**Powered prosthetic right hand with powered wrist**

**Who and why**
- For adults who have lost a right hand and wear our arm socket. They want to eat, cook and carry with both hands.
- Commands come by radio from worn sensors. Few signals are available, so one signal must do much.

**What it must do**
- Six grips, including fist, fingertip pinch and key grip
- Carry 1.5 kg in the fist
- Grip: 100 N in the fist, 25 N in the pinch
- Any digit from end to end in 1.5 s
- Wrist: 250° of rotation, half a turn in 1.2 s; 50° of bend each way
- At full flexion the hand leans at least 10° toward the thumb, with no extra signal
- Keep grip and wrist posture when power fails; a helper can then open a finger with 60 N at its tip
- Show the chosen grip and a warning; offer a stop and a hand-open control

**Limits**
- Mass 1.4 kg
- 330 mm from coupling to longest fingertip, 70 mm over the cuff, 90 mm across the knuckles
- 14.8 V; 60 W for the drives, 12 A at peak
- Splashes, crumbs and hand washing; the outer skin is a wearing part

**Arm connection (existing)**
- The arm's lock ring turns in behind lugs 51.6 mm across and 3.5 mm high, undercut to 48.4 mm over 1.5 mm
- Two key notches 8 mm wide, at 25° and 315°
- Six radial contacts, 24° apart from 147°, carry supply and CAN

**Business**
- 100 a year
- Factory cost €8,000
- Tooling €40,000 for the whole product
- We are a small precision workshop; fitters build each unit by hand

---

**What the wrist and fingers must carry**

1. **Loads.** 1.5 kg weighs 14.7 N. In the fist it sits 83 mm beyond the bending axis and 40 mm to the palm side, so its lever is 92 mm and its moment 1.4 Nm. The hand's own 0.55 kg, some 80 mm out, adds 0.4 Nm: 1.8 Nm in all. A 25 N pinch, 78.5 mm from the index knuckle, needs 2 Nm on a stiff finger, and more once the outer joints are linked.

**Six motors on 60 W**

2. **Share the motors out.** Wrist rotation, wrist bend, thumb swing, thumb flexion and index get one each; middle, ring and little finger share one. Ratings add up to 15 + 15 + 8 + 8 + 8 + 4 = 58 W, and the wrist brake takes 2 W. A motor for every finger would add 16 W and break the limit.

3. **Let three fingers find their own stop.** A rigid bar would halt all three when the first touches. Two mitre-gear differentials let the others close on. The price is an uneven split: of 3 Nm the middle finger gets 1.5, ring and little 0.75 each. The middle finger's skin is moulded stiffer, so that the three close together until they touch; the split of grip stays.

4. **Motors in the palm.** Behind the wrist, the 42 mm finger motors would lengthen a 295 mm hand to 337 mm, over the limit. In the palm they lie side by side, 12.8 mm apart.

**A grip that outlasts the battery**

5. **Worms instead of brakes.** A 16 mm brake does not fit a 12.8 mm pitch. A one-start worm of module 0.6 on a 7.2 mm pitch circle has a lead angle of 4.8°, below the 6.8° friction angle at a friction of 0.12, so it locks. The finger drives peak at 0.38 Nm × 24 × 0.33 = 3 Nm. The thumb's worms thrust on bronze faces and lose more, so its flexion motor has a 91:1 head: 0.54 × 24 × 0.24 = 3.1 Nm.

6. **A wheel that slips.** Each bought bronze wheel is pressed on a steel hub that should slip at about 4.5 Nm. A blow then spares the teeth, and a helper can open a dead hand.

**A wrist that turns, bends and leans**

7. **Rotation.** A 25 mm frameless motor drives a size 14 strain-wave gear, 100:1. Continuous torque is 45 mNm × 100 × 0.7, less 0.8 Nm of seal drag: 2.3 Nm. The next gear size is 10 mm wider and would take the 63.2 mm cuff to 73.2 mm. One crossed-roller bearing, good for 37 Nm of tilt, carries the hand.

8. **No slip ring.** The brief asks for 250°, not endless turning. The harness twists through the hollow shaft, and a pin in an arc stops the cuff 3° beyond ±145°.

9. **Bend.** A flat 22 mm motor stands beside the axis and drives a size 8 strain-wave gear through a 30:64 spur pair. On the axis, without the pair, it would give 22 mNm × 100 × 0.7 = 1.5 Nm, below the 1.8 needed. With it, the drive gives 3.3 Nm. The brake holds 0.03 Nm × 213 = 6.4 Nm.

10. **Lean without a motor.** A third 15 W wrist motor would break the power limit. Instead the hand pivots in the output stirrup, and a ball in a bronze slipper follows a tilted track: 12° toward the thumb in flexion, 5° away in extension. The slipper works 21 mm from the pivot and carries an estimated 52 N with 1.5 kg in the fist.

**Fingers and thumb**

11. **Links, not cords.** Cords need springs to open each joint, and those springs eat grip torque. Steel links push and pull. A 7 mm crank drives each knuckle, a second link the middle joint and a third the fingertip. At the ends of the stroke the drive link carries 3 Nm / 4.95 mm = 606 N, hence hard 301 stainless. Fingers stand 19.5 mm apart, which gives 80 mm across the knuckles.

12. **Two thumb axes in series.** Key grip and pinch need both swing and flexion. Each axis has its own motor; the flexion motor rides in the thumb.

**Skin, wires and controls**

13. **Skin in eleven mouldings.** Bellows, glove, four knuckle boots and five sleeves are moulded apart so that their cores strip out, then bonded into one. Gaskets under the nails, a band clamp and an O-ring close the ends.

14. **Electronics.** Three boards share one CAN pair. Two contacts per pole carry the 10.9 A motor peak. Cables to the hand cross the bending axis between two clips, so they keep their length. The aluminium cuff would screen the radio, so it has a 30 × 8 mm slot, closed by a nylon window. Six grip lamps, a warning lamp and two buttons sit in the cuff.

**Making 100 a year**

- **Printed PA12:** 21 designs of shell, cover and fingertip. At some €2,500 a mould they would cost €52,500, over the tooling budget. Printing needs no draft, and allows walls near 1 mm.
- **Moulded silicone:** the skin, cuff band and buttons need 13 moulds and take the tooling money.
- **Milled 7075:** palm frame, carpus, wrist body, stirrup and finger bones. Pockets have cutter radii.
- **Turned 6061 and 303:** cuff, coupling, hub and caps, built up from round steps.
- **Steel:** case-hardened, polished worms; shafts and cranks in 42CrMo4; links laser-cut from sheet, with reamed eyes.
- **Turned phosphor bronze:** bushes and contacts. The slipper is milled.
- **Other plastics:** nails and display panel printed in resin; contact insert turned from acetal, lenses from acrylic.
- **Bought:** motors, strain-wave gears, worm wheels, mitre gears, bearings, sensors, pins and screws.

**Assembly and service**

1. Build hub, bearing, gear and motor into the cuff; add the boards.
2. Build the bending drive, cam and stirrup on the wrist body, and join it to the cuff through the front plate.
3. Fit display, ring, coupling and contacts.
4. Put worms and motors in the palm frame; add thumb and carpus.
5. Stack fingers, cranks and differentials in a nest and lower them onto their dowels.
6. Enter the ball in the slipper and press in the pivot pin.
7. Close the shells, roll on the skin, and screw on the nails.

The skin peels off once the nails and the band clamp are off. The hand's gear motors screw in by their noses, so they can be changed once the parts behind them are off.

**Check against the brief**

- Mass: met as modelled, 1.27 kg against 1.4. The rotation brake and the longer shaft and cuff must fit in the 0.13 kg left; their weight is still to be worked out.
- Size: met before the cuff grows for that brake; 295 mm long, 63.2 mm over the cuff, 80 mm across the knuckles.
- Arm connection: met; the coupling has the given lugs, notches and contacts.
- Payload: met at the wrist drives; 1.8 Nm against 3.3 in bend, about 1.7 against 2.3 in rotation with the wrist bent. The fingers' hold on it is to be tested.
- Grip: to be tested. Estimates are 115 N in the fist, 28 N at the index and 31 N at the thumb.
- Digit speed: met for the fingers; 90° / 100°/s = 0.9 s. Thumb flexion takes 95° / 70°/s = 1.4 s at full speed, which leaves 0.1 s to start and stop: to be tested. Met for the thumb's full swing: 115° / 100°/s = 1.2 s, which leaves 0.3 s to start and stop. Its motor has a 64:1 head for this; 91:1 would turn only 70°/s and take 1.6 s. The faster head costs 30% of the swing torque, so the key grip must be tested with it.
- Wrist: met in range; 290°, ±55°, 12° of lean. Half a turn takes 180° / 175°/s = 1.03 s at full speed; whether the other 0.17 s is enough to start and stop with a load must be timed.
- Hold without power: the bend brake meets it, with 6.4 Nm against 1.8. The worms lock at the assumed friction: to be tested. Missed in rotation, which relies on about 2 Nm of friction, still to be tested, against 1.7. A hot pan could tip on that margin, so before release the rotor shaft must get a spring-applied brake, with both brakes held off at reduced voltage to stay within 60 W. The shaft is full, so shaft and cuff must grow longer for it, within the 35 mm left below the length limit. The brake's size, the voltage that holds it off and the new lengths are still to be worked out.
- Opening a dead hand: to be tested; estimate 45 N. The hub's press fit scatters, so the fitter matches each hub to its wheel and checks that it slips at about 4.5 Nm.
- Power: met with the bend brake alone; 58 + 2 = 60 W rated, and the 10.9 A motor peak comes to about 11.1 A with brake and boards, against 12 A. The second brake needs the reduced voltage named above.
- Six grips and controls: lamps and buttons provided; the grips are to be tested.
- Washing and splashes: to be tested.
- Cost and tooling: not costed. Before release, parts and fitters' hours must be added up against €8,000, and the 13 moulds against €40,000. Printed shells, bought gears and the shared finger motor help to keep both sums down.

The model lacks the rotation brake and the longer shaft and cuff for it.

Weak spots: slipper play is about 1 mm at the fingertips. In an empty fist the little finger meets the palm at some 85°. Swung fully out, the thumb opens less. The thumb's force sensor feels a key grip only with the thumb swung right out. The motor bridges may overheat at peak current, so the controllers must be programmed to end each peak after 1 s and fall back to the rated current; the bridges' temperature is still to be measured.

design.py (build123d, millimetres) builds the pieces and their assembly, and ends with product, the parts list, where each made piece names the folder of its shop programs. Its other words: bodies: what moves as one, the first standing still; joins: how the copies of a body hold; joints: a tree, each at 0 in the pose drawn; loops: pins that close a linkage; couples: gears, screws, belts and cables; cables: drawn only; order: each copy with the way it comes from, and how far; show: about six seconds of the product at work; stands: false if it is held, hung or bolted down; mounted: what a wall, door or bench holds; along: threaded on before the wire is fixed; slings: cloth or cord fast to two bodies; bends: pressed aside as the other moves; yearly: how many are made in a year; spec: the ratings, loads, sizes and flows of such a product; drives: what moves each axis; tools: tool points with their payload. Part 1 of 5:

FILE: design.py
"""Powered prosthetic right hand with a two-axis wrist: six drives under a silicone skin."""
import functools
import itertools
import math

from build123d import *


# Hand coordinates: x along the forearm's axis, z toward the thumb, the palm faces +y.
LIFT = 47  # the forearm's axis above the lowest point
X, Y, Z = Vector(1, 0, 0), Vector(0, 1, 0), Vector(0, 0, 1)
CUT, KEEP = Mode.SUBTRACT, Mode.INTERSECT
PITCH = {2: 0.4, 2.5: 0.45, 3: 0.5, 10: 0.5, 12: 0.5}  # the last two are fine threads
CLEAR = {2: 2.2, 2.5: 2.7, 3: 3.2}
PRESS, NYLON_PRESS, BOND, FLAT = 0.02, 0.04, 0.015, 0.5  # interference in metal and in nylon; the glue line of a round seat; the depth of a driving flat
K5, LEAD_IN = 0.004, 0.3  # on the radius of a journal that is pressed into a ball bearing; the chamfer at the mouth of a seat

# Coupling and cuff; these pieces are built along their z, which is the hand's x
LUG_END, LUG_ROOT, LUG_R, INSERT_R, INSERT_TIGHT = -6.5, -3, 25.8, 22, 22.045
LOCK_GROOVE = (24.2, -4.5, LUG_ROOT)
CONTACT_AT, CONTACT_ANGLES, KEY_NOTCHES = -4.8, [147 + 24 * k for k in range(6)], (25, 315)
RING_FROM, RING_WEB, RING_TO, RING_R, RING_BORE_R = 1, 3.2, 13, 30, 28.5
CUFF_FROM, CUFF_TO, CUFF_R, BAND_R, CUFF_BORE_R = 13.3, 48, 29.7, 31, 27.5
PANEL_AT, PANEL_W, BUTTON_D, BUTTON_ANGLES = 37.5, 13, 10.5, (5, 175)
LAMP_D, LAMPS = 4, [*((65 + 10 * k, 39.5) for k in range(6)), (90, 34.5)]  # angle, place
# Rotator: frameless motor 25, strain-wave gear size 14
ROTATOR_RATIO, ROTATOR_RANGE, OUTPUT_FROM, OUTPUT_TO, ROTOR_BEARINGS = 100, 145, 5.6, 10.6, (31, 45.6)
REAR_FACE, RETAINER_R, RETAINER_BOLTS_R, RETAINER_ANGLES, STOP_D, STOP_END = 3.6, 25.8, 23, (30, 90, 150, 210, 270, 330), 3, 2.1
HUB_R, HUB_END, COUPLING_BOLTS_R, FLEX_BOLTS_R, SPLINE_BOLTS_R = 15, 17, 12, 8.5, 22
SPLINE_FROM, WAVE_TO, SPLINE_TO, FLANGE_TO, PLATE_TO = 25.5, 29.7, 30, 33, 51
ENCODER_AT, ENCODER_ANGLE, ENCODER_D, LEAD_R, LEAD_D = 15.8, 270, 4, 26.4, 2.1
PLATE_SCREW_AT, PLATE_ANGLES, POST_ANGLES, POST_R = 45.9, [22.5 + 45 * k for k in range(8)], (30, 150, 270), 22  # the plate's screws lie under the band
RADIO_ANGLE, RADIO_L, RADIO_W, BUTTON_SEAT = 225, 30, 8, 28.4
BOARD_T, MASTER_AT, DRIVER_AT, BOARD_BORE_R, MASTER_R, DRIVER_R = 1.2, 35, 41.2, 14.6, 27, 26
# Wrist: flat motor 22, spur pair, strain-wave gear size 8 and a cam that adds the deviation
FLEX_X, FLEX_RANGE, FLEX_RATIO = 87, 55, 100
SPUR_M, PINION_TEETH, GEAR_TEETH, SPUR_Z, SPUR_W, SPUR_BACKLASH = 0.5, 30, 64, 7.8, 3, 0.04
FLEX_MOTOR_X = FLEX_X - SPUR_M * (PINION_TEETH + GEAR_TEETH) / 2
BODY_LOW, BODY_WAIST, BODY_SEAT, BODY_TOP, DRUM_R = -17, -2.5, 1, 5.5, 12.2
FLAT_FACE, FLAT_BACK, FLAT_THREADS, GEAR_ROOM_D = -0.5, -19.2, 3.5, 34
BODY_HALF, BODY_FLAT_TO, SHROUD_BOLTS, SHROUD_HEADS = 17, 62.5, [(60.2, 2.3), (60.2, -7.2)], 19.7
SHROUD, SHROUD_FROM, SHROUD_FLARE, SHROUD_T = [(-14, 16.6), (-10, 17.9), (0, 18.7), (6, 18.5), (11, 17.7), (17, 15.4)], 53, 1.6, 1.05  # rows: height, radius about the flexion axis
COWL_R, COWL_TO, COWL_HALF = 19.8, 112.5, 16
BASE_BOLTS = [(y, z) for y in (-13.5, 13.5) for z in (-5, -13.5)]
COVER_BOLTS, COVER_DOWELS = [(x, y) for x in (55, 65) for y in (-12.3, 12.3)], [(70, -12), (70, 12)]
COVER_LOW, COVER_TOP, HUB_BOLTS_R, SMALL_SPLINE_BOLTS_R, MOTOR_BOLTS_R = 11.2, 17.6, 5.25, 12.9, 7
BRAKE_R, BRAKE_FOOT, BRAKE_TOP, BRAKE_BOLTS, BRAKE_DISC = 8, 12.8, 20.8, (-5, 5), 17.6
CAM_BOLTS, CAM_R, CAM_LOW, CAM_STEP, CAM_HALF = [(76.5, -5.5), (76.5, -10.5)], 18.6, -17.2, -13.5, 15
TRACK_R, TRACK_Z, TRACK_W, TRACK_SWEEP, TRACK_FLOOR_R, TRACK_CUTTER = 16.5, -8.9, 6, 70, 13.4, 20
TRACK_TILT = (-13, -10)  # about x and y: flexion leads 12 deg toward the thumb, extension 5 deg away
LOWER_SEAT, UPPER_SEAT, GEAR_SEAT = 20.99, 11.99, 8.03  # bored: bearings 6702 and MR128 are pressed in, the small MR85 bonded
MOTOR_SEAT, SPLINE_SEAT, BRAKE_SEAT, PILOT_L = 22.02, 22.61, 2 * BRAKE_R + 0.03, 1.5  # bored pilots
DEV_X, DEV_Z, TONGUE_HALF, TONGUE_END, CHEEK_R = 124.5, -11, 4, 106.8, 5
BALL_D, STUD_D, STUD_L, STUD_COLLAR, SLIPPER_W, SLIPPER_TO, SLIPPER_DEPTH, SLIPPER_PLAY, BALL_PLAY = 4.5, 3, 6, 3.8, 7, 18.2, 4.05, 0.055, 0.02
STIRRUP_LOW, STIRRUP_TOP, STIRRUP_HALF, POST_FROM, POST_TO = -21, 17.9, 8.5, 106.5, 111
ARM_BOLTS, ARM_TOP = [((POST_FROM + POST_TO) / 2, y) for y in (-4.5, 4.5)], 23.2
CABLE_CLIPS, CLIP_L, CLIP_H = [(FLEX_MOTOR_X - 1, 0, BRAKE_TOP), (99, 0, ARM_TOP)], 5, 1.4  # between them the hand's cables cross the flexion axis, and keep their length
# Worm stage, the same on all four hand drives; it holds the grip without current
WORM_M, WHEEL_TEETH, WORM_PD, WHEEL_W, WHEEL_BACKLASH, HEX = 0.6, 24, 7.2, 4, 0.1, 4.3
WORM_OFFSET, WORM_LEAD = (WORM_M * WHEEL_TEETH + WORM_PD) / 2, math.pi * WORM_M
WORM_BACK, WORM_FRONT, MOTOR_FACE, BUSH_L, MOTOR_L, SMALL_MOTOR_L = -6.5, 3.4, -9.7, 2.5, 42, 35
WORM_NOSE, NOSE_WALL, WORM_ROOM_D, BUSH_PROUD, MOTOR_THREAD, CLUTCH_R, CUP_H = WORM_FRONT + BUSH_L, 6.8, 8.6, 0.3, 4, 4.75, 1.6
# Fingers: z, seam of the sleeve, middle joint, nail screw
INDEX_Z, FINGER_PITCH = 23.5, 19.5
FINGERS = {name: (INDEX_Z - k * FINGER_PITCH, *x) for k, (name, *x) in enumerate((("Index", 212, 231, 271), ("Middle", 210, 236, 276), ("Ring", 208, 231, 271), ("Little", 206, 217.5, 251.5)))}
KNUCKLE_X, KNUCKLE_Y, FINGER_Y, FINGER_RANGE = 192.5, -3, -4, 90
FINGER_HALF, FORK_GAP, BLADE_HALF, FLANGE_T, LINK_T, SLOT_W, EDGE = 7, 4.3, 3.75, 0.5, 2.5, 2.7, 1.5
KNUCKLE_R, BARREL_R, HOOD_R, FORK_DEPTH, CAP_T, JOINT_CAP_R, TIP_CAP_R = 7.8, 6.7, 11.2, 7.3, 1, 5.2, 4.2
CRANK_X, CRANK_R, CRANK_T, CRANK_ANGLE, ANCHOR_R, HORN_R, CRANK_PIN_D, DRIVE_PIN_D = 170, 7, 2, 225, 4.8, 4.8, 3, 2.5
SEAT_Y, EAR_X, EAR_Z = 4, 181.3, 6.3
TIP_JOINT, TIP_R, TIP_HALF, TIP_BLADE, TIP_EDGE, TIP_FACE = 10, 5.2, 6, 3, 1, 4.3  # the distal joint lies that far behind the nail's screw
SHANK_BACK, SHANK_PALM, TIP_WEB, TENON_HALF, TENON_END = -4.3, 5.7, 7.7, 2.6, 13
TIP_LINK_T, TIP_ANCHOR_R, TIP_ANCHOR_ANGLE, TIP_HORN_R, TIP_HORN_ANGLE = 2, 4.4, 65, 3.6, 230
NAIL_BACK, NAIL_FRONT, NAIL_W, NAIL_T, NAIL_Y, NAIL_TILT = 4.8, 9, 11, 1.9, -8.9, 5
# Double differential: mitre gears on two shafts in line
MITRE_M, MITRE_TEETH, MITRE_FACE, MITRE_BACK, HUB_D, CRANK_HEX = 0.8, 14, 4.2, 6.4, 7.5, 6.5
LAYER = SLOT_W / 2
UPPER_DIFF = FINGERS["Middle"][0] - LAYER - CRANK_T - MITRE_BACK
LOWER_DIFF = FINGERS["Ring"][0] - LAYER - CRANK_T - MITRE_BACK
GROUP_WHEEL, INDEX_WHEEL = FINGERS["Middle"][0] + LAYER + WHEEL_W / 2, FINGERS["Index"][0] - LAYER - WHEEL_W / 2
PILLOW_Z, WORM_Y = (GROUP_WHEEL + INDEX_WHEEL) / 2, KNUCKLE_Y + WORM_OFFSET
# Palm
CARPUS_FROM, FRAME_FROM, FRAME_TO, DECK_Y, FLOOR_Y, SOLE_Y = 120, 132, 184, -3, 6, 10.5
CARPUS_BOLTS, CARPUS_DOWELS = [(0.8, PILLOW_Z), (0.5, -28), (8, -28), (11.7, -4)], [(0.3, 2.5), (4.5, -23.3)]
INDEX_TOP, SENSOR_EAR = 8.4, (30.4, 32.4)  # the index shaft's end, from its wheel; the ear that holds its sensor
PILLOW_BOLTS, PILLOW_DOWEL, BOARD_POSTS, PALM_BOLTS = (150.8, 158.2), 154.5, [(135.5, -23), (135.5, 10), (156.5, -5)], [(141, -27), (152, -12)]
BACK_BOLTS, RIB_POST, RIB_BOLT, HAND_BOARD_Y, WASHER_T = [(143, 18), (143, 2.7)], (152, 23), (158, -25), -10, 0.5
# Thumb
THUMB_X, THUMB_Y, THUMB_Z, THUMB_TILT, THUMB_HEADING, THUMB_H = 139, 11.5, 35.5, 12, 18.5, 13.5
SWING_X, SWING_LEAN, FORK_HALF, FORK_R, TUBE_R, TUBE_END = 126, 18, 5.4, 7.5, 7.3, 43
THUMB_LUG_X, THUMB_LUG_T, DISC_D, DISC_T, SENSOR_D, SENSOR_T = 145, 6, 16, 4.4, 5, 1.5
TUBE_FROM, KEEL_END, TUBE_FLATS, TUBE_STOCK_R, TRUNNION_D = 7.4, 15, (-7.7, 7), 11.2, 4
MID_JOINT, END_JOINT, THUMB_CAP_R, THUMB_CAP_T, CHEEK_T, THUMB_CHEEK_R = Vector(37, WORM_OFFSET), Vector(74, 15.5), 5.5, 1.4, 1.6, 6.3  # from the base joint, along the thumb and toward its back
ECCENTRIC, ECCENTRIC_R, THUMB_LINK_Z, THUMB_LINK_T, THUMB_HORN, TAIL_PIN = (2, 45), 5.6, -7.6, 2, Vector(56, 6), Vector(66.4, 12.2)
TIP_BLADE_Z, TIP_CHEEK_Z, TIP_BLADE_R = (-3.75, 3.25), (-6.9, 6.2), 10.9
# Rows of the thumb's first and second segments, as for the skin below
THUMB_ROOT = [(6, -8.8, 19.3, -10, 8.7, 3.5, 3.6, 0), (13, -7, 19.6, -10, 8.9, 3.2, 3.3, 0), (22, -3.4, 19.8, -10, 9.3, 2.9, 2.9, 0), (32, 0, 19.8, -10, 9.4, 2.7, 2.7, 0.3), (41.5, 0.8, 20.4, -10, 9.4, 2.6, 2.6, 0.5)]
THUMB_MIDDLE = [(34, 0.4, 20, -11.2, 9.9, 2.5, 2.6, 0.5), (44, 0.8, 21.2, -11.2, 9.7, 2.4, 2.6, 0.5), (52, 2, 22.2, -10.9, 9, 2.4, 2.5, 0.5), (62, 4.2, 23.6, -10.1, 8.1, 2.3, 2.5, 0.5), (75, 6.9, 24.5, -8.7, 7.3, 2.3, 2.4, 0.5)]

# Skin. Rows: x, back, palm, little-finger edge, thumb edge, fullness above and below, lean toward the palm
SKIN, SLEEVE, SHELL, GROOVE = 1.2, 1, 1.3, 0.9
LAP, SEAM_W = 2, 0.4  # bellows and sleeves are bonded on by laps
STRETCH = 0.978  # silicone that grips is moulded under size
GASKET, GASKET_GAP, NAIL_BOSS_R = 0.8, 0.6, 2.7  # each sleeve seals under its nail
HAND = [(48, -29, 29, -29, 29, 2, 2, 0), (56, -28.5, 28.5, -28.5, 29, 2, 2, 0), (64, -27, 27, -26, 28.5, 2, 2.1, 0), (73, -24.5, 24, -24.5, 27, 2.1, 2.3, 0),
        (82, -23, 22, -25, 27.5, 2.2, 2.5, 0), (92, -22, 21, -27.5, 30, 2.3, 2.6, 2), (102, -22, 20, -31, 34.5, 2.3, 2.7, 4), (110, -22, 19.5, -35.5, 40.5, 2.3, 2.8, 7),
        (118, -22, 19.5, -39, 47, 2.3, 2.8, 9.5), (126, -22, 20, -41, 53.5, 2.3, 2.9, 11.5), (135, -21.5, 20, -43, 55, 2.2, 3, 13), (146, -20.5, 20, -45, 47, 2.3, 3.2, 10),
        (158, -19.5, 19, -47, 38, 3, 3.4, 4), (171, -18.5, 16.5, -46.5, 35.3, 4.7, 4, 1.5), (185.3, -16.7, 14, -45.5, 35, 5, 5, 0), (200, -15, 8.5, -44.8, 33.5, 6, 6, 0)]
GROOVES, CREASE, HAND_END = (52.5, 64, 70, 76, 82.5, 89, 96.5, 105, 112), 118, HAND[-2][0]
ROOTS_FROM, ROOTS_TO, INDEX_FLARE = 184, 202, 0.075  # the palm's section turns into four fingers between the first two
FOLD_X, FOLD_DEPTH, FOLD_W = 188.7, 1.6, 3  # the palm's crease under the knuckles
WEB_X, WEB_R, WEB_SHARE, FINGER_GAP = 199, 1, 0.57, 0.6  # the webs have that share of a finger's thickness
WRIST_END, SHELL_FROM = GROOVES[-1] + 2.3, GROOVES[-1] + 1.4
# Thumb rows: station, a point on its back, a point on the web side, half width, heading, fullness of its back, and how far it swells over the motor
THUMB = [(0, 125, 5, 30, 160, 1, 20, 9, 0, 2.4, 0), (1, 124, 12, 49, 168, 4, 27, 16, 8, 3, 1.2), (2, 133, 15.5, 59, 173, 10, 31, 19, 16, 2.9, 2.1), (3, 144, 19.5, 62, 176, 17, 34, 17.5, 22, 2.7, 2.3),
         (4, 154, 23, 63.5, 178.5, 23, 37, 15.5, 25, 2.5, 2), (5, 163, 26.5, 64.5, 180, 29, 39, 13.5, 26, 2.4, 1.2), (6, 171, 30, 65, 182.5, 34, 41, 12, 26, 2.3, 0)]
PLEATS, PLEAT_H, PLEAT_FOOT, PLEAT_CREST, WEB_SINK = (2.5, 3.65), 3.4, 0.44, 0.17, 3.4  # stations; height; half widths in stations; the web lies lower round them
THUMB_BLEND = (4, 11)  # how far the thumb's root runs out into the palm: along the hand, and across it
THUMB_TIP = [(0, 171.3, 30, 65.7, 183, 34.3, 40.3, 12.7, 26, 2.3, 0), (1, 182, 35.5, 65, 190, 39, 42.5, 11.5, 26, 2.3, 0), (2, 193, 41, 65, 197, 43, 44.5, 11, 26, 2.3, 0),
             (3, 203.5, 46, 65.5, 204.5, 46.5, 46.5, 10.5, 26, 2.3, 0), (4, 210.5, 49.5, 65, 210.5, 49.5, 48.5, 8, 26, 2.4, 0), (5, 217, 52.5, 64.5, 217, 52.5, 50.5, 6.8, 26, 2.4, 0)]
THUMB_NAIL, THUMB_PAD, THUMB_LINE, TIP_ROUND = (212, 56.3, 58), (214, 51, 57), 26, 7
PAD_RIBS, RIB_PITCH, RIB_DEPTH, RIM_H, RIM_W = 5, 2.2, 0.35, 0.6, 0.35
THUMB_LAP = 0.25  # in stations


def polar(r, angle, z=None):
    x, y = r * math.cos(math.radians(angle)), r * math.sin(math.radians(angle))
    return (x, y) if z is None else Vector(x, y, z)


def spokes(count, first=0):
    return [first + 360 * k / count for k in range(count)]


def steps(a, b, count):
    return [a + (b - a) * k / count for k in range(count + 1)]


def belt(*circles):
    """The face inside a band laid anticlockwise round circles (u, v, r); a corner is (u, v), a hollow has a negative r."""
    circles = [(Vector(c[0], c[1]), c[2] if len(c) > 2 else 0) for c in circles]
    runs = []
    for (a, ra), (b, rb) in zip(circles, circles[1:] + circles[:1]):
        turn = math.atan2((b - a).Y, (b - a).X) - math.acos((ra - rb) / (b - a).length)
        out = Vector(math.cos(turn), math.sin(turn))
        runs.append((a + out * ra, b + out * rb))
    edges = []
    for (p, q), (start, _), (_, r) in zip(runs, runs[1:] + runs[:1], circles[1:] + circles[:1]):
        edges += [Edge.make_line(p, q), *([Edge.make_tangent_arc(q, q - p, start)] if r else [])]
    return Face(Wire(edges))


def oblong(u0, u1, v0, v1, r=0):
    return belt((u0 + r, v0 + r, r), (u1 - r, v0 + r, r), (u1 - r, v1 - r, r), (u0 + r, v1 - r, r))


def disc(r, u=0, v=0):
    return Face(Wire.make_circle(r, Plane((u, v, 0))))


def d_shape(r, flat):
    """A round with one flat, that far from the axis."""
    return disc(r).intersect(oblong(-2 * r, flat, -2 * r, 2 * r))[0]


def hexagon(across):
    return belt(*[polar(across / math.sqrt(3), a) for a in spokes(6)])


def prism(axis, a, b, face, mode=Mode.ADD):
    """A sketch in (y, z), (x, z) or (x, y), extruded from a to b along that axis."""
    plane, way = {"x": (Plane.YZ.offset(a), X), "y": (Plane.XZ.offset(-a), Y), "z": (Plane.XY.offset(a), Z)}[axis]
    extrude(plane * face, b - a, dir=way, mode=mode)


def half_section(profile):
    """The sketch of a turned piece from its corners (r, z)."""
    return Plane.XZ * Face(Wire.make_polygon([(r, z) for r, z in profile]))


def tube(r0, r1, z0, z1):
    return [(r0, z0), (r1, z0), (r1, z1), (r0, z1)]


def hole(at, way, d, depth):
    add(Solid.make_cylinder(d / 2, depth, Plane(at, z_dir=way)), mode=CUT)


def tapped(at, way, d, depth):
    """A blind thread; its core hole runs on for two pitches."""
    hole(at, way, d, depth)
    hole(at, way, d - PITCH[d], depth + 2 * PITCH[d])


def lead_in(at, way, d, width=LEAD_IN):
    """The chamfer at the mouth of a hole."""
    add(Solid.make_cone(d / 2 + width + 0.02, d / 2 - 0.1, width + 0.12, Plane(Vector(at) - way * 0.02, z_dir=way)), mode=CUT)


def seat(at, way, d, depth):
    hole(at, way, d, depth)
    lead_in(at, way, d)


def countersunk(at, way, d, depth, head=2.24, above=1):
    r = head * d / 2 + above + 0.02
    hole(at, way, CLEAR[d], depth)
    add(Solid.make_cone(r, 0, r, Plane(Vector(at) - way * above, z_dir=way)), mode=CUT)


def tooth(module, teeth, backlash, root=1.25):
    """Root, foot, middle and tip of an involute flank, each as (radius, half the tooth's angle)."""
    pitch = module * teeth / 2
    base = pitch * math.cos(math.radians(20))
    roll = lambda r: math.tan(math.acos(base / r)) - math.acos(base / r)
    half = lambda r: math.degrees((math.pi * module / 2 - backlash) / (2 * pitch) + roll(pitch) - roll(max(r, base)))
    return [(r, half(r)) for r in (pitch - root * module, max(base, pitch - root * module), pitch, pitch + module)]


def gear_face(module, teeth, backlash):
    root, foot, middle, tip = tooth(module, teeth, backlash)
    edges = []
    for a in spokes(teeth):
        rise, fall = ([polar(r, a + side * h) for r, h in (root, foot, middle, tip)] for side in (-1, 1))
        for flank in (rise, fall):
            edges += [Edge.make_three_point_arc(*flank[1:]), *([Edge.make_line(*flank[:2])] if foot[0] > root[0] else [])]
        edges += [Edge.make_line(rise[3], fall[3]), Edge.make_line(fall[0], polar(root[0], a + 360 / teeth - root[1]))]
    return Face(Wire(edges))


def oval(a0, a1, b0, b1, n_top, n_low, lean=0, count=24):
    """Points round a section, a0 to a1 thick and b0 to b1 high; n is 2 for an ellipse and 5 for nearly square."""
    points = []
    for angle in spokes(count, -90):
        c, s = polar(1, angle)
        n = n_top if s > 0 else n_low
        r = (abs(c) ** n + abs(s) ** n) ** (-1 / n)
        points.append(((a0 + a1) / 2 + (a1 - a0) / 2 * r * c + lean * ((1 + r * s) / 2) ** 3, (b0 + b1) / 2 + (b1 - b0) / 2 * r * s))
    return points


def row_at(rows, x):
    """The row at x, on curves through the given rows that never overshoot them."""
    k = max(0, min(sum(r[0] <= x for r in rows) - 1, len(rows) - 2))
    rate = lambda i, j: (rows[i + 1][j] - rows[i][j]) / (rows[i + 1][0] - rows[i][0])

    def slope(i, j):
        p, q = rate(max(i - 1, 0), j), rate(min(i, len(rows) - 2), j)
        return 2 * p * q / (p + q) if p * q > 0 else 0

    h = rows[k + 1][0] - rows[k][0]
    t = (x - rows[k][0]) / h
    return [(1 + 2 * t) * (1 - t) ** 2 * rows[k][j] + t * (1 - t) ** 2 * h * slope(k, j) + t * t * (3 - 2 * t) * rows[k + 1][j] + t * t * (t - 1) * h * slope(k + 1, j)
            for j in range(1, len(rows[0]))]


def ring(rows, x, inset=0, flare=0):
    here, ahead = row_at(rows, x), row_at(rows, x + 0.01)
    sides = [v + way * inset * min(math.hypot(1, (w - v) / 0.01), 1.3) + out for v, w, way, out in zip(here, ahead, (1, -1, 1, -1), (-flare, flare, 0, 0))]
    return [Vector(x, y, z) for y, z in oval(*sides, *here[4:])]


def thumb_ring(rows, t, inset=0, pleat=0):
    """pleat: how far its web side stands out; that fades toward the thumb's back."""
    *ends, half, heading, full, swell = row_at(rows, t)
    back, web = Vector(ends[:3]), Vector(ends[3:])
    up, span = (back - web).normalized(), (back - web).length
    across = polar(1, heading + 90, 0)
    across = (across - up * across.dot(up)).normalized()
    section = oval(inset - half, half - inset, inset, span - inset, full, 2.2)
    fade = lambda b: math.cos(math.pi / 2 * min(b / span / 0.88, 1) ** 2) ** 2
    out = lambda u, w, b: (across * u + up * min(w, 0)) * pleat * fade(b) + (across * u + up * 1.5 * w) * swell * max(u, 0) ** 2
    return [web + across * v + up * b + out(v / half, b / span * 2 - 1, b) for v, b in section]


def dome(points, depth, way, skew):
    """Rings that close a fingertip; its crown lies toward the nail."""
    middle = sum(points, Vector()) / len(points)
    return [[middle + (p - middle) * c + way * depth * s + skew * (1 - c) for p in points] for c, s in (polar(1, a) for a in (17, 34, 51, 68, 84))]


def loop(points, knots=None):
    return Wire([Edge.make_spline(points, periodic=True, parameters=knots or list(range(len(points) + 1)))])


def skin_of(rings, ruled=False, knots=None):
    return Solid.make_loft([loop(r, knots) for r in rings], ruled)


def finger_rows(name):
    z, seam, joint, screw = FINGERS[name]
    top, low = (3 if name == "Index" else 6), (3 if name == "Little" else 6)
    return [(x, FINGER_Y - back, FINGER_Y + palm, z - half, z + half, *n) for x, back, palm, half, n in (
        (HAND_END, 12.7, 17, 9.7, (top, low)), (194, 11.8, 13, 9.7, (3.2, 3.2)), (seam, 9.6, 9.5, 9.6, (2.8, 2.8)), (joint, 8.8, 8.7, 9.2, (2.9, 2.9)),
        (screw - 10, 7.2, 7.5, 8.2, (2.7, 2.7)), (screw + 3, 6.2, 6.7, 7.3, (2.6, 2.6)))]


@functools.cache
def finger_form(name, start, inset=0, rim=0):
    rows, end = finger_rows(name), FINGERS[name][3] + 3
    rings = [ring(rows, x, inset, rim * math.exp(-((x - start) / 3) ** 2)) for x in steps(start, end, round((end - start) / 2))]
    return skin_of(rings + dome(rings[-1], TIP_ROUND - inset, X, Y * -2))


@functools.cache
def thumb_tip_form(start, inset=0):
    rings = [thumb_ring(THUMB_TIP, t, inset) for t in steps(start, 5, 18)]
    return skin_of(rings + dome(rings[-1], TIP_ROUND - inset, polar(1, THUMB_LINE, 0), polar(2, THUMB_LINE + 90, 0)))


@functools.cache
def hand_form(start, end, inset=0):
    return skin_of([ring(HAND, x, inset) for x in steps(start, end, 30)])


def four_fingers(x, inset):
    """The outline round the four finger roots and the webs between them, as (z, y, side): up the palm and down the back."""
    half = []
    for name, (z, seam, *_) in list(FINGERS.items())[::-1]:
        y0, y1, z0, z1, n_top, n_low = row_at(finger_rows(name), max(x, HAND_END))
        y, high, wide = (y0 + y1) / 2, (y1 - y0) / 2, (z1 - z0) / 2 - inset
        edge = [(v, abs(u - y)) for u, v in oval(y0 + inset, y1 - inset, z0 + inset, z1 - inset + (name == "Index") * INDEX_FLARE * (seam - x), n_top, n_low)]
        flank = lambda side, n: [*((z + side * u, (high - inset) * (1 - (u / wide) ** n) ** (1 / n)) for u in (3, 5.3, 7)), (z + side * 8.4, (WEB_SHARE + 0.09) * high - 1.6 * inset)]
        lower = edge[:6] if name == "Little" else flank(-1, n_low)[::-1]
        upper = edge[7:13] if name == "Index" else [*flank(1, n_top), (z + FINGER_PITCH / 2, WEB_SHARE * high - 1.3 * inset)]
        half += [(v, y + h, y - h) for v, h in (*lower, (z, high - inset), *upper)]
    return [*((z, palm, 1) for z, palm, _ in half), *((z, back, -1) for z, _, back in half[-2:0:-1])]


def hand_section(x, inset):
    """Middle and half size across, middle and half size upward, fullness above and below, lean."""
    here, ahead = row_at(HAND, x), row_at(HAND, x + 0.01)
    y0, y1, z0, z1 = (v + way * inset * min(math.hypot(1, (w - v) / 0.01), 1.3) for v, w, way in zip(here, ahead, (1, -1, 1, -1)))
    return (y0 + y1) / 2, (y1 - y0) / 2, (z0 + z1) / 2, (z1 - z0) / 2, *here[4:]


def glove_ring(x, inset):
    """The palm's oval, which turns into the four fingers' outline."""
    y, a, z, b, n_top, n_low, lean = hand_section(min(x, ROOTS_TO), inset)
    lobes, share = four_fingers(x, inset), math.sin(math.pi / 2 * min(max((x - ROOTS_FROM) / (ROOTS_TO - ROOTS_FROM), 0), 1)) ** 2
    low, high, points = min(lobes)[0], max(lobes)[0], []
    for lobe_z, lobe_y, side in lobes:
        s = 2 * (lobe_z - low) / (high - low) - 1
        n = n_top if s > 0 else n_low
        palm = Vector(x, y + side * a * max(1 - abs(s) ** n, 0) ** (1 / n) + lean * ((1 + s) / 2) ** 3, z + b * s)
        point = palm + (Vector(x, lobe_y, lobe_z) - palm) * share
        points.append(point - Y * FOLD_DEPTH * math.exp(-((x - FOLD_X - 1) / FOLD_W) ** 2) * (max(point.Y - y, 0) / a) ** 2)
    return points


def glove_knots():
    guide = glove_ring((ROOTS_FROM + ROOTS_TO) / 2, 0)
    runs = [0, *itertools.accumulate((b - a).length for a, b in zip(guide, guide[1:] + guide[:1]))]
    return [run / runs[-1] for run in runs]


@functools.cache
def glove_form(inset=0):
    """Palm and finger roots in one loft."""
    start = WRIST_END + LAP if inset else CREASE + 0.8
    stations = [start + 1, start + 2.2, *steps(start, ROOTS_FROM - 3, 17), *steps(ROOTS_FROM, FINGERS["Index"][1] + 1, 12)]
    return skin_of([glove_ring(x, inset) for x in sorted(stations)], knots=glove_knots())


def through_hand(face):
    return Solid.extrude(Plane.XZ.offset(30) * face, Y * 60)


def palm_form(inset=0, past=0):
    return glove_form(inset).cut(through_hand(oblong(FOLD_X + past, 220, -60, 60)))


def root_form(name, inset=0, past=0):
    """A finger's share of that loft, from the crease to its sleeve's seam, with half a web on each inner side."""
    z, seam = FINGERS[name][:2]
    webs = [z + side * FINGER_PITCH / 2 for side, outer in ((-1, "Little"), (1, "Index")) if name != outer]
    low, high = (z + side * (20 if name == outer else FINGER_PITCH / 2 - BOND + past) for side, outer in ((-1, "Little"), (1, "Index")))
    form = glove_form(inset).intersect(through_hand(oblong(FOLD_X + BOND - past, seam - SEAM_W - inset, low, high))).solid()
    return form.cut(*(through_hand(belt((WEB_X, web, WEB_R + inset), (215, web, FINGER_GAP / 2 + 1.2 * inset))) for web in webs))


def on_hand(p, inset):
    """The point of the palm's skin that lies straight out from its middle through p, and how far out p lies: 1 on the skin."""
    y, a, z, b, n_top, n_low, lean = hand_section(p.X, inset)
    s = (p.Z - z) / b
    c, n = (p.Y - y - lean * ((1 + s) / 2) ** 3) / a, n_top if s > 0 else n_low
    out = (abs(c) ** n + abs(s) ** n) ** (1 / n)
    return Vector(p.X, y + a * c / out + lean * ((1 + s / out) / 2) ** 3, z + b * s / out), out


def web_ring(t, inset=0, pleat=0):
    return thumb_ring(THUMB, t, inset, pleat - WEB_SINK * math.exp(-((t - sum(PLEATS) / 2) / 1.25) ** 4))


@functools.cache
def thumb_form(inset=0, past=0):
    """Its root curves out of the palm's skin; its end lies under the rim of the thumb's sleeve."""
    lap = [thumb_ring(THUMB_TIP, t, inset + RIM_H) for t in (-0.02, THUMB_LAP + past)]
    lines = [Edge.make_spline(line) for line in zip(*(web_ring(t, inset) for t in steps(0, 6, 24)[:-1]), lap[0])]
    starts = [max(u for u in steps(0, 0.8, 200) if on_hand(line @ u, inset)[1] < 1) for line in lines]
    crease, columns = [line @ u for line, u in zip(lines, starts)], []
    for k, (line, u, corner) in enumerate(zip(lines, starts, crease)):
        normal = Vector(*(on_hand(corner + way * 0.1, inset)[1] - on_hand(corner, inset)[1] for way in (X, Y, Z)))
        away = (crease[(k + 1) % len(crease)] - crease[k - 1]).cross(normal).normalized()
        reach = THUMB_BLEND[1] + (THUMB_BLEND[0] - THUMB_BLEND[1]) * away.X ** 2 - inset
        foot, top = on_hand(corner + away * reach, inset + 0.45)[0], u + reach / line.length
        curve = Edge.make_bezier(foot, corner, line @ top)
        path = Edge.make_spline([*(curve @ v for v in steps(0, 1, 6)[:-1]), *(line @ v for v in steps(top, 1, 16))])
        columns.append([path @ v for v in steps(0, 1, 18)])
    rings = [loop(list(r)) for r in zip(*columns)]
    root = Shell.make_loft([Vertex(THUMB_X + 8, 0, 15), rings[0]], True)
    faces = [*root.faces(), *Shell.make_loft(rings).faces(), *Shell.make_loft([rings[-1], loop(lap[1])], True).faces(), Face(loop(lap[1]))]
    return Solid(Shell(faces))


def pleat_forms(inset=0):
    """Two folds with flat crests, which die away toward the thumb's back."""
    foot, crest = PLEAT_FOOT - 0.14 * inset, PLEAT_CREST - 0.115 * inset
    return [skin_of([web_ring(at + dt, inset + 0.9, high) for dt, high in ((-foot, 0), (-crest, PLEAT_H + 0.9), (crest, PLEAT_H + 0.9), (foot, 0))], True) for at in PLEATS]


def band_of(rows, start, end, inset):
    return skin_of([ring(rows, x, inset) for x in steps(start, end, 3)])


@functools.cache
def wrist_form(inset=0, past=0):
    marks = [(BEAD_GROOVE[1] - min(past, 1), 0), *((g + dx, deep) for g in GROOVES for dx, deep in ((-1.3, 0), (-0.6, GROOVE), (0.6, GROOVE), (1.3, 0))), (58, 0), (WRIST_END + past, 0)]
    return skin_of([ring(HAND, x, inset + deep) for x, deep in sorted(marks)], ruled=True)


# ---- Skin

def bellows_outside():
    return wrist_form().fuse(band_of(HAND, WRIST_END - 0.3, WRIST_END + LAP, SKIN / 2))


def bellows_room():
    return wrist_form(SKIN, LAP + 0.5).cut(Solid.revolve(half_section(tube(BEAD_GROOVE[0] * STRETCH, 28.3, BEAD_GROOVE[1] + 0.05, BEAD_GROOVE[2])), 360, Axis.Z).moved(AXIAL))


def make_bellows():
    """Moulded apart from the glove and bonded to it, so that each core strips out"""
    with BuildPart() as part:
        add(bellows_outside())
        add(bellows_room(), mode=CUT)
    return part.part


@functools.cache
def glove_outside():
    marks = ((WRIST_END, 0), (CREASE - 1.3, 0), (CREASE - 0.7, GROOVE / 2), (CREASE + 0.2, GROOVE / 2), (CREASE + 0.8, 0))
    form = palm_form().fuse(skin_of([glove_ring(x, deep) for x, deep in marks], True, glove_knots())).fuse(thumb_form())
    for pleat in pleat_forms():
        form = form.fuse(pleat)
    return form


@functools.cache
def palm_room():
    return palm_form(SKIN, 0.3).fuse(band_of(HAND, WRIST_END - 0.5, WRIST_END + LAP, SKIN / 2 - BOND))


@functools.cache
def thumb_room():
    return thumb_form(SKIN, 0.05).fuse(*pleat_forms(SKIN))


def make_glove():
    with BuildPart() as part:
        add(glove_outside())
        add(palm_room().fuse(thumb_room()), mode=CUT)
    return part.part


def boot_outside(name):
    seam = FINGERS[name][1]
    return root_form(name).fuse(band_of(finger_rows(name), seam - SEAM_W, seam + LAP, SLEEVE / 2))


def boot_room(name):
    mouth = [ring(finger_rows(name), FINGERS[name][1] + x, wall) for x, wall in ((-SEAM_W - SKIN, 0.8), (-0.7, SLEEVE), (LAP + 0.3, SLEEVE))]
    return root_form(name, SKIN, 0.3).fuse(skin_of(mouth, True))


def make_boot(name):
    """The glove's own surface runs on over the knuckle. Each finger root has its own mould, and is bonded on flush, edge to edge"""
    with BuildPart() as part:
        add(boot_outside(name))
        add(boot_room(name), mode=CUT)
    return part.part


def nail_outline(grow=0):
    half = NAIL_W / 2 + grow
    return belt((2 - NAIL_BACK - grow, 2 - half, 2), (NAIL_FRONT - 3 + grow, 3.7 - half, 3), (NAIL_FRONT - 3 + grow, half - 3.7, 3), (2 - NAIL_BACK - grow, half - 2, 2))


def nail_place(name):
    if name == "Thumb":
        return Plane(THUMB_NAIL, x_dir=polar(1, THUMB_LINE - 2 * NAIL_TILT, 0), z_dir=polar(1, THUMB_LINE + 90 - 2 * NAIL_TILT, 0)).location
    return Plane((FINGERS[name][3], NAIL_Y, FINGERS[name][0]), x_dir=polar(1, NAIL_TILT, 0), z_dir=polar(1, NAIL_TILT - 90, 0)).location


def nail_bed(name, grow):
    return Solid.extrude(nail_outline(grow), Z * 6).moved(nail_place(name))


def pad_place(name):
    """At the middle of the fingertip, with z toward its pad."""
    if name == "Thumb":
        return Plane(THUMB_PAD, x_dir=polar(1, THUMB_LINE, 0), z_dir=polar(1, THUMB_LINE - 90, 0)).location
    return Plane((FINGERS[name][3] + 1, FINGER_Y, FINGERS[name][0]), x_dir=X, z_dir=Y).location


def sleeve_form(name, inset=0, past=0):
    return thumb_tip_form(-past / 10, inset) if name == "Thumb" else finger_form(name, FINGERS[name][1] - past, inset, 0 if inset else RIM_H)


def sleeve_outside(name):
    """With the wavy grooves between the ribs of its pad."""
    strips = []
    for k in range(PAD_RIBS):
        a, b = ([(RIB_PITCH * (k - PAD_RIBS // 2) + side + 0.35 * (-1) ** i, v) for i, v in enumerate(steps(-4.5, 4.5, 4))] for side in (-0.5, 0.5))
        wave = Wire([Edge.make_spline(a), Edge.make_line(a[-1], b[-1]), Edge.make_spline(b[::-1]), Edge.make_line(b[0], a[0])])
        strips.append(Solid.extrude(Face(wave), Z * 12).moved(pad_place(name)).cut(sleeve_form(name, RIB_DEPTH, 0.2)))
    outside = sleeve_form(name).cut(*strips, nail_bed(name, 0.1))
    return outside.fuse(skin_of([thumb_ring(THUMB_TIP, t, -RIM_H) for t in (-0.01, RIM_W)], True)) if name == "Thumb" else outside


def under_nail(name, depth, grow):
    """The seat of the sleeve's gasket, round the boss of the nail's screw."""
    return Solid.extrude(nail_outline(0.9 + grow).cut(disc(NAIL_BOSS_R + 0.1 - grow)), Z * 6).moved(nail_place(name) * Pos(0, 0, -depth))


def sleeve_room(name):
    """Its mouth is stepped for the lap; the thumb's sleeve has a stud inside that lies on the force sensor."""
    room = sleeve_form(name, SLEEVE, 0.2).cut(under_nail(name, GASKET, 0))
    if name != "Thumb":
        return room.fuse(band_of(finger_rows(name), FINGERS[name][1] - 0.5, FINGERS[name][1] + LAP, SLEEVE / 2 - BOND))
    mouth = skin_of([thumb_ring(THUMB_TIP, t, RIM_H - BOND) for t in steps(-0.05, THUMB_LAP, 3)])
    return room.fuse(mouth).cut(Solid.make_cylinder(3, 5).moved(pad_place(name) * Pos(0, 0, PAD_DEPTH + PAD_T)))


def make_sleeve(name):
    with BuildPart() as part:
        add(sleeve_outside(name))
        add(sleeve_room(name), mode=CUT)
    return part.part


def make_nail():
    with BuildPart() as part:
        prism("z", 0, NAIL_T + 1, nail_outline())
        add(Solid.revolve(Face(Wire([Edge.make_three_point_arc((-12, 0, 15), (0, 0, 15 + NAIL_T), (12, 0, 15)).moved(Pos(1, 0, 0)), Edge.make_line((13, 0, 15), (13, 0, 1)),
                                     Edge.make_line((13, 0, 1), (-11, 0, 1)), Edge.make_line((-11, 0, 1), (-11, 0, 15))])), 360, Axis.X).moved(Pos(0, 0, -15) * Rot(180, 0, 0)), mode=KEEP)
        countersunk((0, 0, NAIL_T), -Z, 2.5, NAIL_T, head=1.9)
    return part.part


@functools.cache
def shell_blank(wall=SHELL):
    return hand_form(SHELL_FROM - 0.5, HAND_END - SKIN - 0.2, SKIN + 0.1).cut(hand_form(SHELL_FROM - 1, HAND_END, SKIN + 0.1 + wall))


def shell_boss(x, z, foot, way, d):
    """A boss from the frame's face at y = foot out into the shell."""
    return Solid.make_cylinder(d / 2, 25, Plane((x, foot, z), z_dir=way)).intersect(hand_form(CREASE, HAND_END - 0.5, SKIN + 0.6))


SHELL_EDGE, INDEX_RIB, RIB_STEP, SHELL_PARTING = 158, 147, 11, 2
BAR_HALF, BAR_END, BAR_LANE, BAR_WALL, DECK_UNDER, DECK_T, DECK_END, TAB_T = 7, 188.5, 3.8, 1.2, 4.3, 1, 184, 1.5  # the deck lies that far under the skin
BACK_HEADS, PALM_GRIP, RECESS, DECK_EDGE = -14, 2, 0.4, -8.8


def make_back_shell():
    with BuildPart() as part:
        add(shell_blank())
        prism("y", -30, SHELL_PARTING, belt((SHELL_FROM, -50), (SHELL_EDGE, -50), (SHELL_EDGE, RIB_STEP), (INDEX_RIB, RIB_STEP), (INDEX_RIB, 30), (135, 28, 2), (133, 24), (SHELL_FROM, 24)), KEEP)
        for (x, z), foot in zip(BACK_BOLTS, (DECK_Y - TAB_T, DECK_Y)):  # the first stands on the tab of the metacarpal cover
            add(shell_boss(x, z, foot, -Y, 6.8))
            countersunk((x, BACK_HEADS, z), Y, 2.5, 20, head=1.9, above=0)
            hole((x, BACK_HEADS, z), -Y, 4.9, 8)
        recess = Solid.extrude(Plane.XZ.offset(10) * oblong(130.5, 137.5, -4, 12, 3.4), Y * -15)
        add(recess.cut(hand_form(SHELL_FROM - 1, HAND_END, SKIN + 0.1 + RECESS)), mode=CUT)
    return part.part


def bar_start(name):
    return (INDEX_RIB if name == "Index" else SHELL_EDGE) + 0.3


def bar_lane(name, end):
    """The way of a finger's crank and drive link."""
    z = FINGERS[name][0]
    return Solid.extrude(Plane.XZ * oblong(SHELL_EDGE + 3, end, z - BAR_LANE, z + BAR_LANE, 1), Y * -20)


def under_back(depth):
    return hand_form(INDEX_RIB - 3, BAR_END + 2, depth)

def make_metacarpal_cover():
    """The deck over the differentials, on which the four bars stand. One screw holds it from the palm's side, and the back shell clamps its tab."""
    with BuildPart() as part:
        add(under_back(DECK_UNDER))
        prism("y", -30, DECK_EDGE + 1.5, belt((SHELL_EDGE + 0.3, -36), (DECK_END, -36), (DECK_END, 25.5), (INDEX_RIB + 0.3, 25.5), (INDEX_RIB + 0.3, RIB_STEP + 4.5), (SHELL_EDGE + 1.5, RIB_STEP + 4.5), (SHELL_EDGE + 1.5, RIB_STEP), (SHELL_EDGE + 0.3, RIB_STEP)), KEEP)  # the leads come up beside it
        add(under_back(DECK_UNDER + DECK_T), mode=CUT)
        for name in FINGERS:
            add(bar_lane(name, DECK_END + 2), mode=CUT)
        for (x, z), r in ((RIB_POST, 2.5), (RIB_BOLT, 3.2)):
            add(Solid.make_cylinder(r, 20, Plane((x, DECK_Y, z), z_dir=-Y)).intersect(under_back(DECK_UNDER + DECK_T / 2)))
        prism("y", DECK_Y - TAB_T, DECK_Y, belt((*BACK_BOLTS[0], 3.4), (*RIB_POST, 3)))
        prism("y", DECK_Y - TAB_T, DECK_Y, oblong(147.6, 160, 0, 18.5), CUT)  # pillow block
        hole((BACK_BOLTS[0][0], DECK_Y, BACK_BOLTS[0][1]), -Y, CLEAR[2.5] + 0.2, TAB_T)
        hole((RIB_BOLT[0], DECK_Y, RIB_BOLT[1]), -Y, 3, 7.5)
    return part.part


def skin_back(x, z, inset):
    y, a, middle, b, n_top, n_low, lean = hand_section(x, inset)
    s = (z - middle) / b
    n = n_top if s > 0 else n_low
    return y - a * (1 - abs(s) ** n) ** (1 / n) + lean * ((1 + s) / 2) ** 3


def make_metacarpal(name):
    """A rounded bar over crank and drive link; it ends in a hood over the knuckle's barrel, which lies between the finger's cheeks."""
    z, start, hood = FINGERS[name][0], bar_start(name), FORK_GAP - 0.25
    ease = lambda x: 1.3 * max(0, 1 - (x - start) / 4) ** 2 + 0.9 * max(0, 1 - (BAR_END - x) / 9) ** 2
    rings = [[Vector(x, skin_back(x, z + v, SKIN + 0.15) + deep, z + v) for deep, v in oval(ease(x), 9, ease(x) / 2 - BAR_HALF, BAR_HALF - ease(x) / 2, 3.3, 3.3)] for x in steps(start, BAR_END, 16)]
    knuckle = Pos(KNUCKLE_X, KNUCKLE_Y)
    with BuildPart() as part:
        add(skin_of(rings))
        prism("y", DECK_EDGE, 10, oblong(start - 1, BAR_END + 1, z - 10, z + 10), CUT)
        add(under_back(DECK_UNDER - 0.05), mode=CUT)
        add(bar_lane(name, BAR_END - 7).intersect(under_back(SKIN + 0.15 + BAR_WALL)), mode=CUT)
        prism("z", z - 10, z + 10, knuckle * disc(HOOD_R - 0.5), CUT)
        prism("z", z - hood, z + hood, knuckle * disc(HOOD_R).intersect(belt((0, 0), polar(20, 242), polar(20, 303)))[0])
        prism("z", z - hood, z + hood, knuckle * disc(HOOD_R - 1.4), CUT)
        prism("z", z - LAYER - 0.3, z + LAYER + 0.3, knuckle * belt((-16, -10.3), (0, -9.7), (0, 0), (-16, 0)), CUT)
    return part.part


def make_palm_shell():
    with BuildPart() as part:
        add(shell_blank())
        prism("y", SHELL_PARTING + 0.3, 30, belt((SHELL_FROM, -50), (173, -50), (173, -35), (HAND_END, -35), (HAND_END, 20), (SHELL_FROM, 17)), KEEP)
        for x, z in PALM_BOLTS:
            add(shell_boss(x, z, SOLE_Y, Y, 7))
            hole((x, SOLE_Y, z), Y, CLEAR[2], PALM_GRIP)
            hole((x, SOLE_Y + PALM_GRIP, z), Y, 4.2, 12)
    return part.part


# ---- Coupling, cuff and rotator

AXIAL = Plane((0, 0, 0), x_dir=Y, z_dir=X).location
CONTACT_NECK, SNAP_GROOVE = (0.757, -3.15, 0), (INSERT_R + 0.4, LUG_ROOT, -2.2)  # a barb behind the insert's wall holds each contact
COUPLING = [(8, -2.2), SNAP_GROOVE[::2], SNAP_GROOVE[:2], (INSERT_R, LUG_ROOT), (INSERT_R, LUG_END + 0.3), (INSERT_R + 0.3, LUG_END), (LUG_R - 0.4, LUG_END), (LUG_R, LUG_END + 0.4),
            (LUG_R, LOCK_GROOVE[1]), LOCK_GROOVE[:2], LOCK_GROOVE[::2], (26.6, LUG_ROOT), (27, -2.6), (27, -1.2), (27.9, -1.2), (28.3, -0.8), (28.3, RING_FROM), (8.3, RING_FROM), (8, 0.7)]
CONTACT_INSERT = [(0, -7), (16.3, -7), (17, -8.5), (INSERT_R - 0.5, -8.5), (INSERT_TIGHT, -8), (INSERT_TIGHT, LUG_ROOT), (INSERT_R + 0.3, LUG_ROOT), (INSERT_R + 0.3, -2.85), (INSERT_R - 0.1, -2.2),
                  (19, -2.2), (19, -5.7), (0, -5.7)]
CONTACT = [(0, -4.2), (0.6, -4.2), (0.8, -3.4), (0.8, CONTACT_NECK[1]), CONTACT_NECK[:2], CONTACT_NECK[::2], (1.5, 0), (1.5, 2.5), (0.9, 3.1), (0, 3.1)]
BRIGHT_RING = [(8, RING_FROM), (RING_R - 0.8, RING_FROM), (RING_R, RING_FROM + 0.8), (RING_R, RING_TO), (RING_BORE_R + 0.4, RING_TO), (RING_BORE_R, RING_TO - 1), (RING_BORE_R, RING_WEB), (8, RING_WEB)]
HUB = [(6.25, -1), (7.7, -1), (7.98, -0.7), (7.98, RING_WEB), (16.8, RING_WEB), (16.8, OUTPUT_FROM), (HUB_R + K5, OUTPUT_FROM), (HUB_R + K5, HUB_END - 0.4), (HUB_R - 0.4, HUB_END), (6.55, HUB_END), (6.25, HUB_END - 0.3)]
WIRE_TUBE = tube(2.5, 3, 15, 50)
HUB_CAP = [(3 + BOND, 15), (5.93, 15), (6.23, 15.3), (6.23, HUB_END), (16.2, HUB_END), (16.2, 19), (5.48, 19), (5.48, 20.7), (5.18, 21), (3.3 + BOND, 21), (3 + BOND, 20.7)]
SEAL_GROOVE, OUTPUT_SEAT, ROTOR_SEAT, SPLINE_PILOT = (27.25, 5.5, 7.5), 20.505, 7.51, 25.005  # O-ring; the bearings' outer rings slide in
RETAINER = [(18.8, REAR_FACE), (RETAINER_R - 0.05, REAR_FACE), (RETAINER_R - 0.05, OUTPUT_FROM - LEAD_IN), (RETAINER_R - 0.05 - LEAD_IN, OUTPUT_FROM), (18.8, OUTPUT_FROM)]
HOUSING = [(RETAINER_R, REAR_FACE), (27.9, REAR_FACE), (28.3, 4.4), (28.3, SEAL_GROOVE[1]), SEAL_GROOVE[:2], SEAL_GROOVE[::2], (28.3, SEAL_GROOVE[2]), (28.3, CUFF_FROM), (CUFF_R, CUFF_FROM), (CUFF_R, CUFF_TO),
           (CUFF_BORE_R + 0.3, CUFF_TO), (CUFF_BORE_R, CUFF_TO - 0.3), (CUFF_BORE_R, 27.3), (SPLINE_PILOT + LEAD_IN, 27.3), (SPLINE_PILOT, 27), (SPLINE_PILOT, SPLINE_FROM), (19.1, SPLINE_FROM), (18.8, SPLINE_FROM - 0.3),
           (18.8, OUTPUT_TO), (OUTPUT_SEAT, OUTPUT_TO), (OUTPUT_SEAT, OUTPUT_FROM + LEAD_IN), (OUTPUT_SEAT + LEAD_IN, OUTPUT_FROM), (RETAINER_R, OUTPUT_FROM)]
MOTOR_TUBE_R, MOTOR_TUBE_END, CAP_SKIRT, CAP_BOSS_R, CAP_FACE = 14, 45.4, 43.2, 9.2, 47
MOTOR_HOUSING = [(6.7, SPLINE_TO), (SPLINE_PILOT, SPLINE_TO), (SPLINE_PILOT, 27.8), (25.3, 27.5), (27.1, 27.5), (27.4, 27.8), (27.4, FLANGE_TO), (MOTOR_TUBE_R, FLANGE_TO), (MOTOR_TUBE_R, MOTOR_TUBE_END - LEAD_IN),
                 (MOTOR_TUBE_R - LEAD_IN, MOTOR_TUBE_END), (12.83, MOTOR_TUBE_END), (12.53, 45.1), (12.53, 35.2), (7.8, 35.2), (ROTOR_SEAT, 34.9), (ROTOR_SEAT, ROTOR_BEARINGS[0]), (6.7, ROTOR_BEARINGS[0])]
MOTOR_CAP = [(6.7, 49.9), (ROTOR_SEAT, 49.9), (ROTOR_SEAT, 45.9), (7.8, 45.6), (12.8, 45.6), (12.8, MOTOR_TUBE_END), (MOTOR_TUBE_R - PRESS / 2, MOTOR_TUBE_END), (MOTOR_TUBE_R - PRESS / 2, CAP_SKIRT + LEAD_IN),
             (MOTOR_TUBE_R + LEAD_IN, CAP_SKIRT), (15.2, CAP_SKIRT), (15.2, CAP_FACE), (CAP_BOSS_R, CAP_FACE), (CAP_BOSS_R, 50.7), (6.7, 50.7)]  # the front bearing floats in it
ROTOR_SHAFT = [(3.3, SPLINE_FROM), (4.7, SPLINE_FROM), (5 + K5, SPLINE_FROM + 0.3), (5 + K5, 35), (5.78, 35), (5.78, ROTOR_BEARINGS[1]), (5 + K5, ROTOR_BEARINGS[1]), (5 + K5, 49.1), (4.7, 49.4), (3.3, 49.4)]
BEAD_GROOVE, PLATE_FROM, PLATE_RIM_R, PLATE_LUG_R, PLATE_BORE_R = (26.4, CUFF_TO + 0.8, CUFF_TO + 2.3), 43.4, 29.3, 24.4, CAP_BOSS_R + 0.4
FRONT_PLATE = [(PLATE_BORE_R, 47.4), (PLATE_LUG_R, 47.4), (PLATE_LUG_R, PLATE_FROM), (27.2, PLATE_FROM), (CUFF_BORE_R - 0.06, PLATE_FROM + 0.3), (CUFF_BORE_R - 0.06, CUFF_TO), (PLATE_RIM_R, CUFF_TO), (PLATE_RIM_R, BEAD_GROOVE[1]),
               BEAD_GROOVE[:2], BEAD_GROOVE[::2], (27.4, BEAD_GROOVE[2]), (27.4, PLATE_TO), (PLATE_BORE_R, PLATE_TO)]
HARNESS_GRIP, TIE_AT, TIE_TURN = (2.3, HUB[0][0] - BOND, 8, 11), (49.8, 14), 122  # the harness twists between these two
BELLOWS_CLAMP, HARNESS_ANGLE = (28.95, 29.45, BEAD_GROOVE[1] + 0.3, PLATE_TO), 49
PLATE_POCKET_Z, PLATE_WINDOWS, WINDOW_W, WINDOW_H, BUSH_WALL = FRONT_PLATE[0][1], (21.2, -21.2), 14, 7, 0.9
LENS = [(0, 27.6), (1.2, 27.6), (1.4 - BOND, 27.9), (1.4 - BOND, CUFF_R), (LAMP_D / 2 - 0.05, CUFF_R), (LAMP_D / 2 - 0.05, BAND_R + 0.1), (0, BAND_R + 0.1)]


def turned(profile):
    with BuildPart() as part:
        revolve(half_section(profile), Axis.Z)
    return part.part


def radial(angle, z, r=0):
    """A place on the cuff whose z points outward."""
    return Plane(polar(r, angle, z), x_dir=Z, z_dir=polar(1, angle, 0)).location


def make_coupling():
    with BuildPart() as part:
        revolve(half_section(COUPLING), Axis.Z)
        for angle, width in [*((a, 4.6) for a in CONTACT_ANGLES), *((a, 8) for a in KEY_NOTCHES)]:
            prism("z", LUG_END, LUG_ROOT, oblong(INSERT_R - 2, LUG_R + 1, -width / 2, width / 2).rotate(Axis.Z, angle), CUT)
        for angle in spokes(6):
            countersunk(polar(COUPLING_BOLTS_R, angle, COUPLING[0][1]), Z, 2.5, 4)
    return part.part


def make_contact_insert():
    with BuildPart() as part:
        revolve(half_section(CONTACT_INSERT), Axis.Z)
        for angle in CONTACT_ANGLES:
            hole(polar(INSERT_R + 1, angle, CONTACT_AT), polar(-1, angle, 0), 1.5, 5)
    return part.part


def make_contact():
    return turned(CONTACT)


def make_bright_ring():
    """The stop pin runs in its arc, 3 deg past each end of the range, so that the harness cannot be wound off."""
    with BuildPart() as part:
        revolve(half_section(BRIGHT_RING), Axis.Z)
        for angle in spokes(6):
            hole(polar(COUPLING_BOLTS_R, angle, RING_FROM), Z, CLEAR[2.5], 3)
        with BuildSketch(Plane.XY.offset(RING_WEB)):
            SlotArc(Edge.make_circle(RETAINER_BOLTS_R, start_angle=-ROTATOR_RANGE - 2.5, end_angle=ROTATOR_RANGE + 2.5), STOP_D + 0.4)
        extrude(amount=STOP_END - 0.2 - RING_WEB, mode=CUT)
    return part.part


def make_bearing_retainer():
    with BuildPart() as part:
        revolve(half_section(RETAINER), Axis.Z)
        for angle in RETAINER_ANGLES:
            countersunk(polar(RETAINER_BOLTS_R, angle, REAR_FACE), Z, 2, 3, head=1.9)
        hole((RETAINER_BOLTS_R, 0, REAR_FACE), Z, STOP_D + 0.1, 3)
    return part.part


def make_hub():
    with BuildPart() as part:
        revolve(half_section(HUB), Axis.Z)
        for angle in spokes(6):
            tapped(polar(COUPLING_BOLTS_R, angle, RING_WEB), Z, 2.5, 5.5)
            tapped(polar(FLEX_BOLTS_R, angle + 30, HUB_END), -Z, 2.5, 5)
    return part.part


def make_hub_cap():
    with BuildPart() as part:
        revolve(half_section(HUB_CAP), Axis.Z)
        for angle in spokes(6, 30):
            hole(polar(FLEX_BOLTS_R, angle, HUB_END), Z, CLEAR[2.5], 2)
    return part.part


def radio_way(grow=0):
    return Solid.extrude(oblong(-RADIO_W / 2 - grow, RADIO_W / 2 + grow, -RADIO_L / 2 - grow, RADIO_L / 2 + grow, 3.2 + grow), Z * 12).moved(radial(RADIO_ANGLE, PANEL_AT, 20))


def make_cuff_housing():
    with BuildPart() as part:
        revolve(half_section(HOUSING), Axis.Z)
        for angle in spokes(6):
            tapped(polar(SPLINE_BOLTS_R, angle, SPLINE_FROM), -Z, 3, 5.5)
        for angle in RETAINER_ANGLES:
            tapped(polar(RETAINER_BOLTS_R, angle, OUTPUT_FROM), Z, 2, 4.7)
        hole((RETAINER_BOLTS_R, 0, OUTPUT_FROM), Z, STOP_D - PRESS, STOP_END + 8.6 - OUTPUT_FROM)
        hole(polar(LEAD_R, ENCODER_ANGLE, SPLINE_TO), -Z, LEAD_D, SPLINE_TO - ENCODER_AT)
        hole(polar(CUFF_R, ENCODER_ANGLE, ENCODER_AT), polar(-1, ENCODER_ANGLE, 0), ENCODER_D + 0.1, 13)
        for angle in PLATE_ANGLES:
            countersunk(polar(CUFF_R - 0.1, angle, PLATE_SCREW_AT), polar(-1, angle, 0), 2, 3, head=1.9)
        for angle in BUTTON_ANGLES:
            hole(polar(BUTTON_SEAT, angle, PANEL_AT), polar(1, angle, 0), 12, 3)
            hole(polar(CUFF_R, angle, PANEL_AT), polar(-1, angle, 0), 3.2, 4)
        for angle, z in LAMPS:
            hole(polar(CUFF_R, angle, z), polar(-1, angle, 0), 2.8, 3)
        add(radio_way(), mode=CUT)
    return part.part


def make_radio_window():
    """Shuts the slot over the radio's aerial, under the band"""
    with BuildPart() as part:
        revolve(half_section(tube(CUFF_BORE_R + 0.2, CUFF_R, CUFF_FROM, CUFF_TO)), Axis.Z)
        add(radio_way(-0.1), mode=KEEP)
    return part.part


def motor_lead_way():
    prism("z", 42.5, MOTOR_TUBE_END, oblong(-2, 2, -17, -11), CUT)
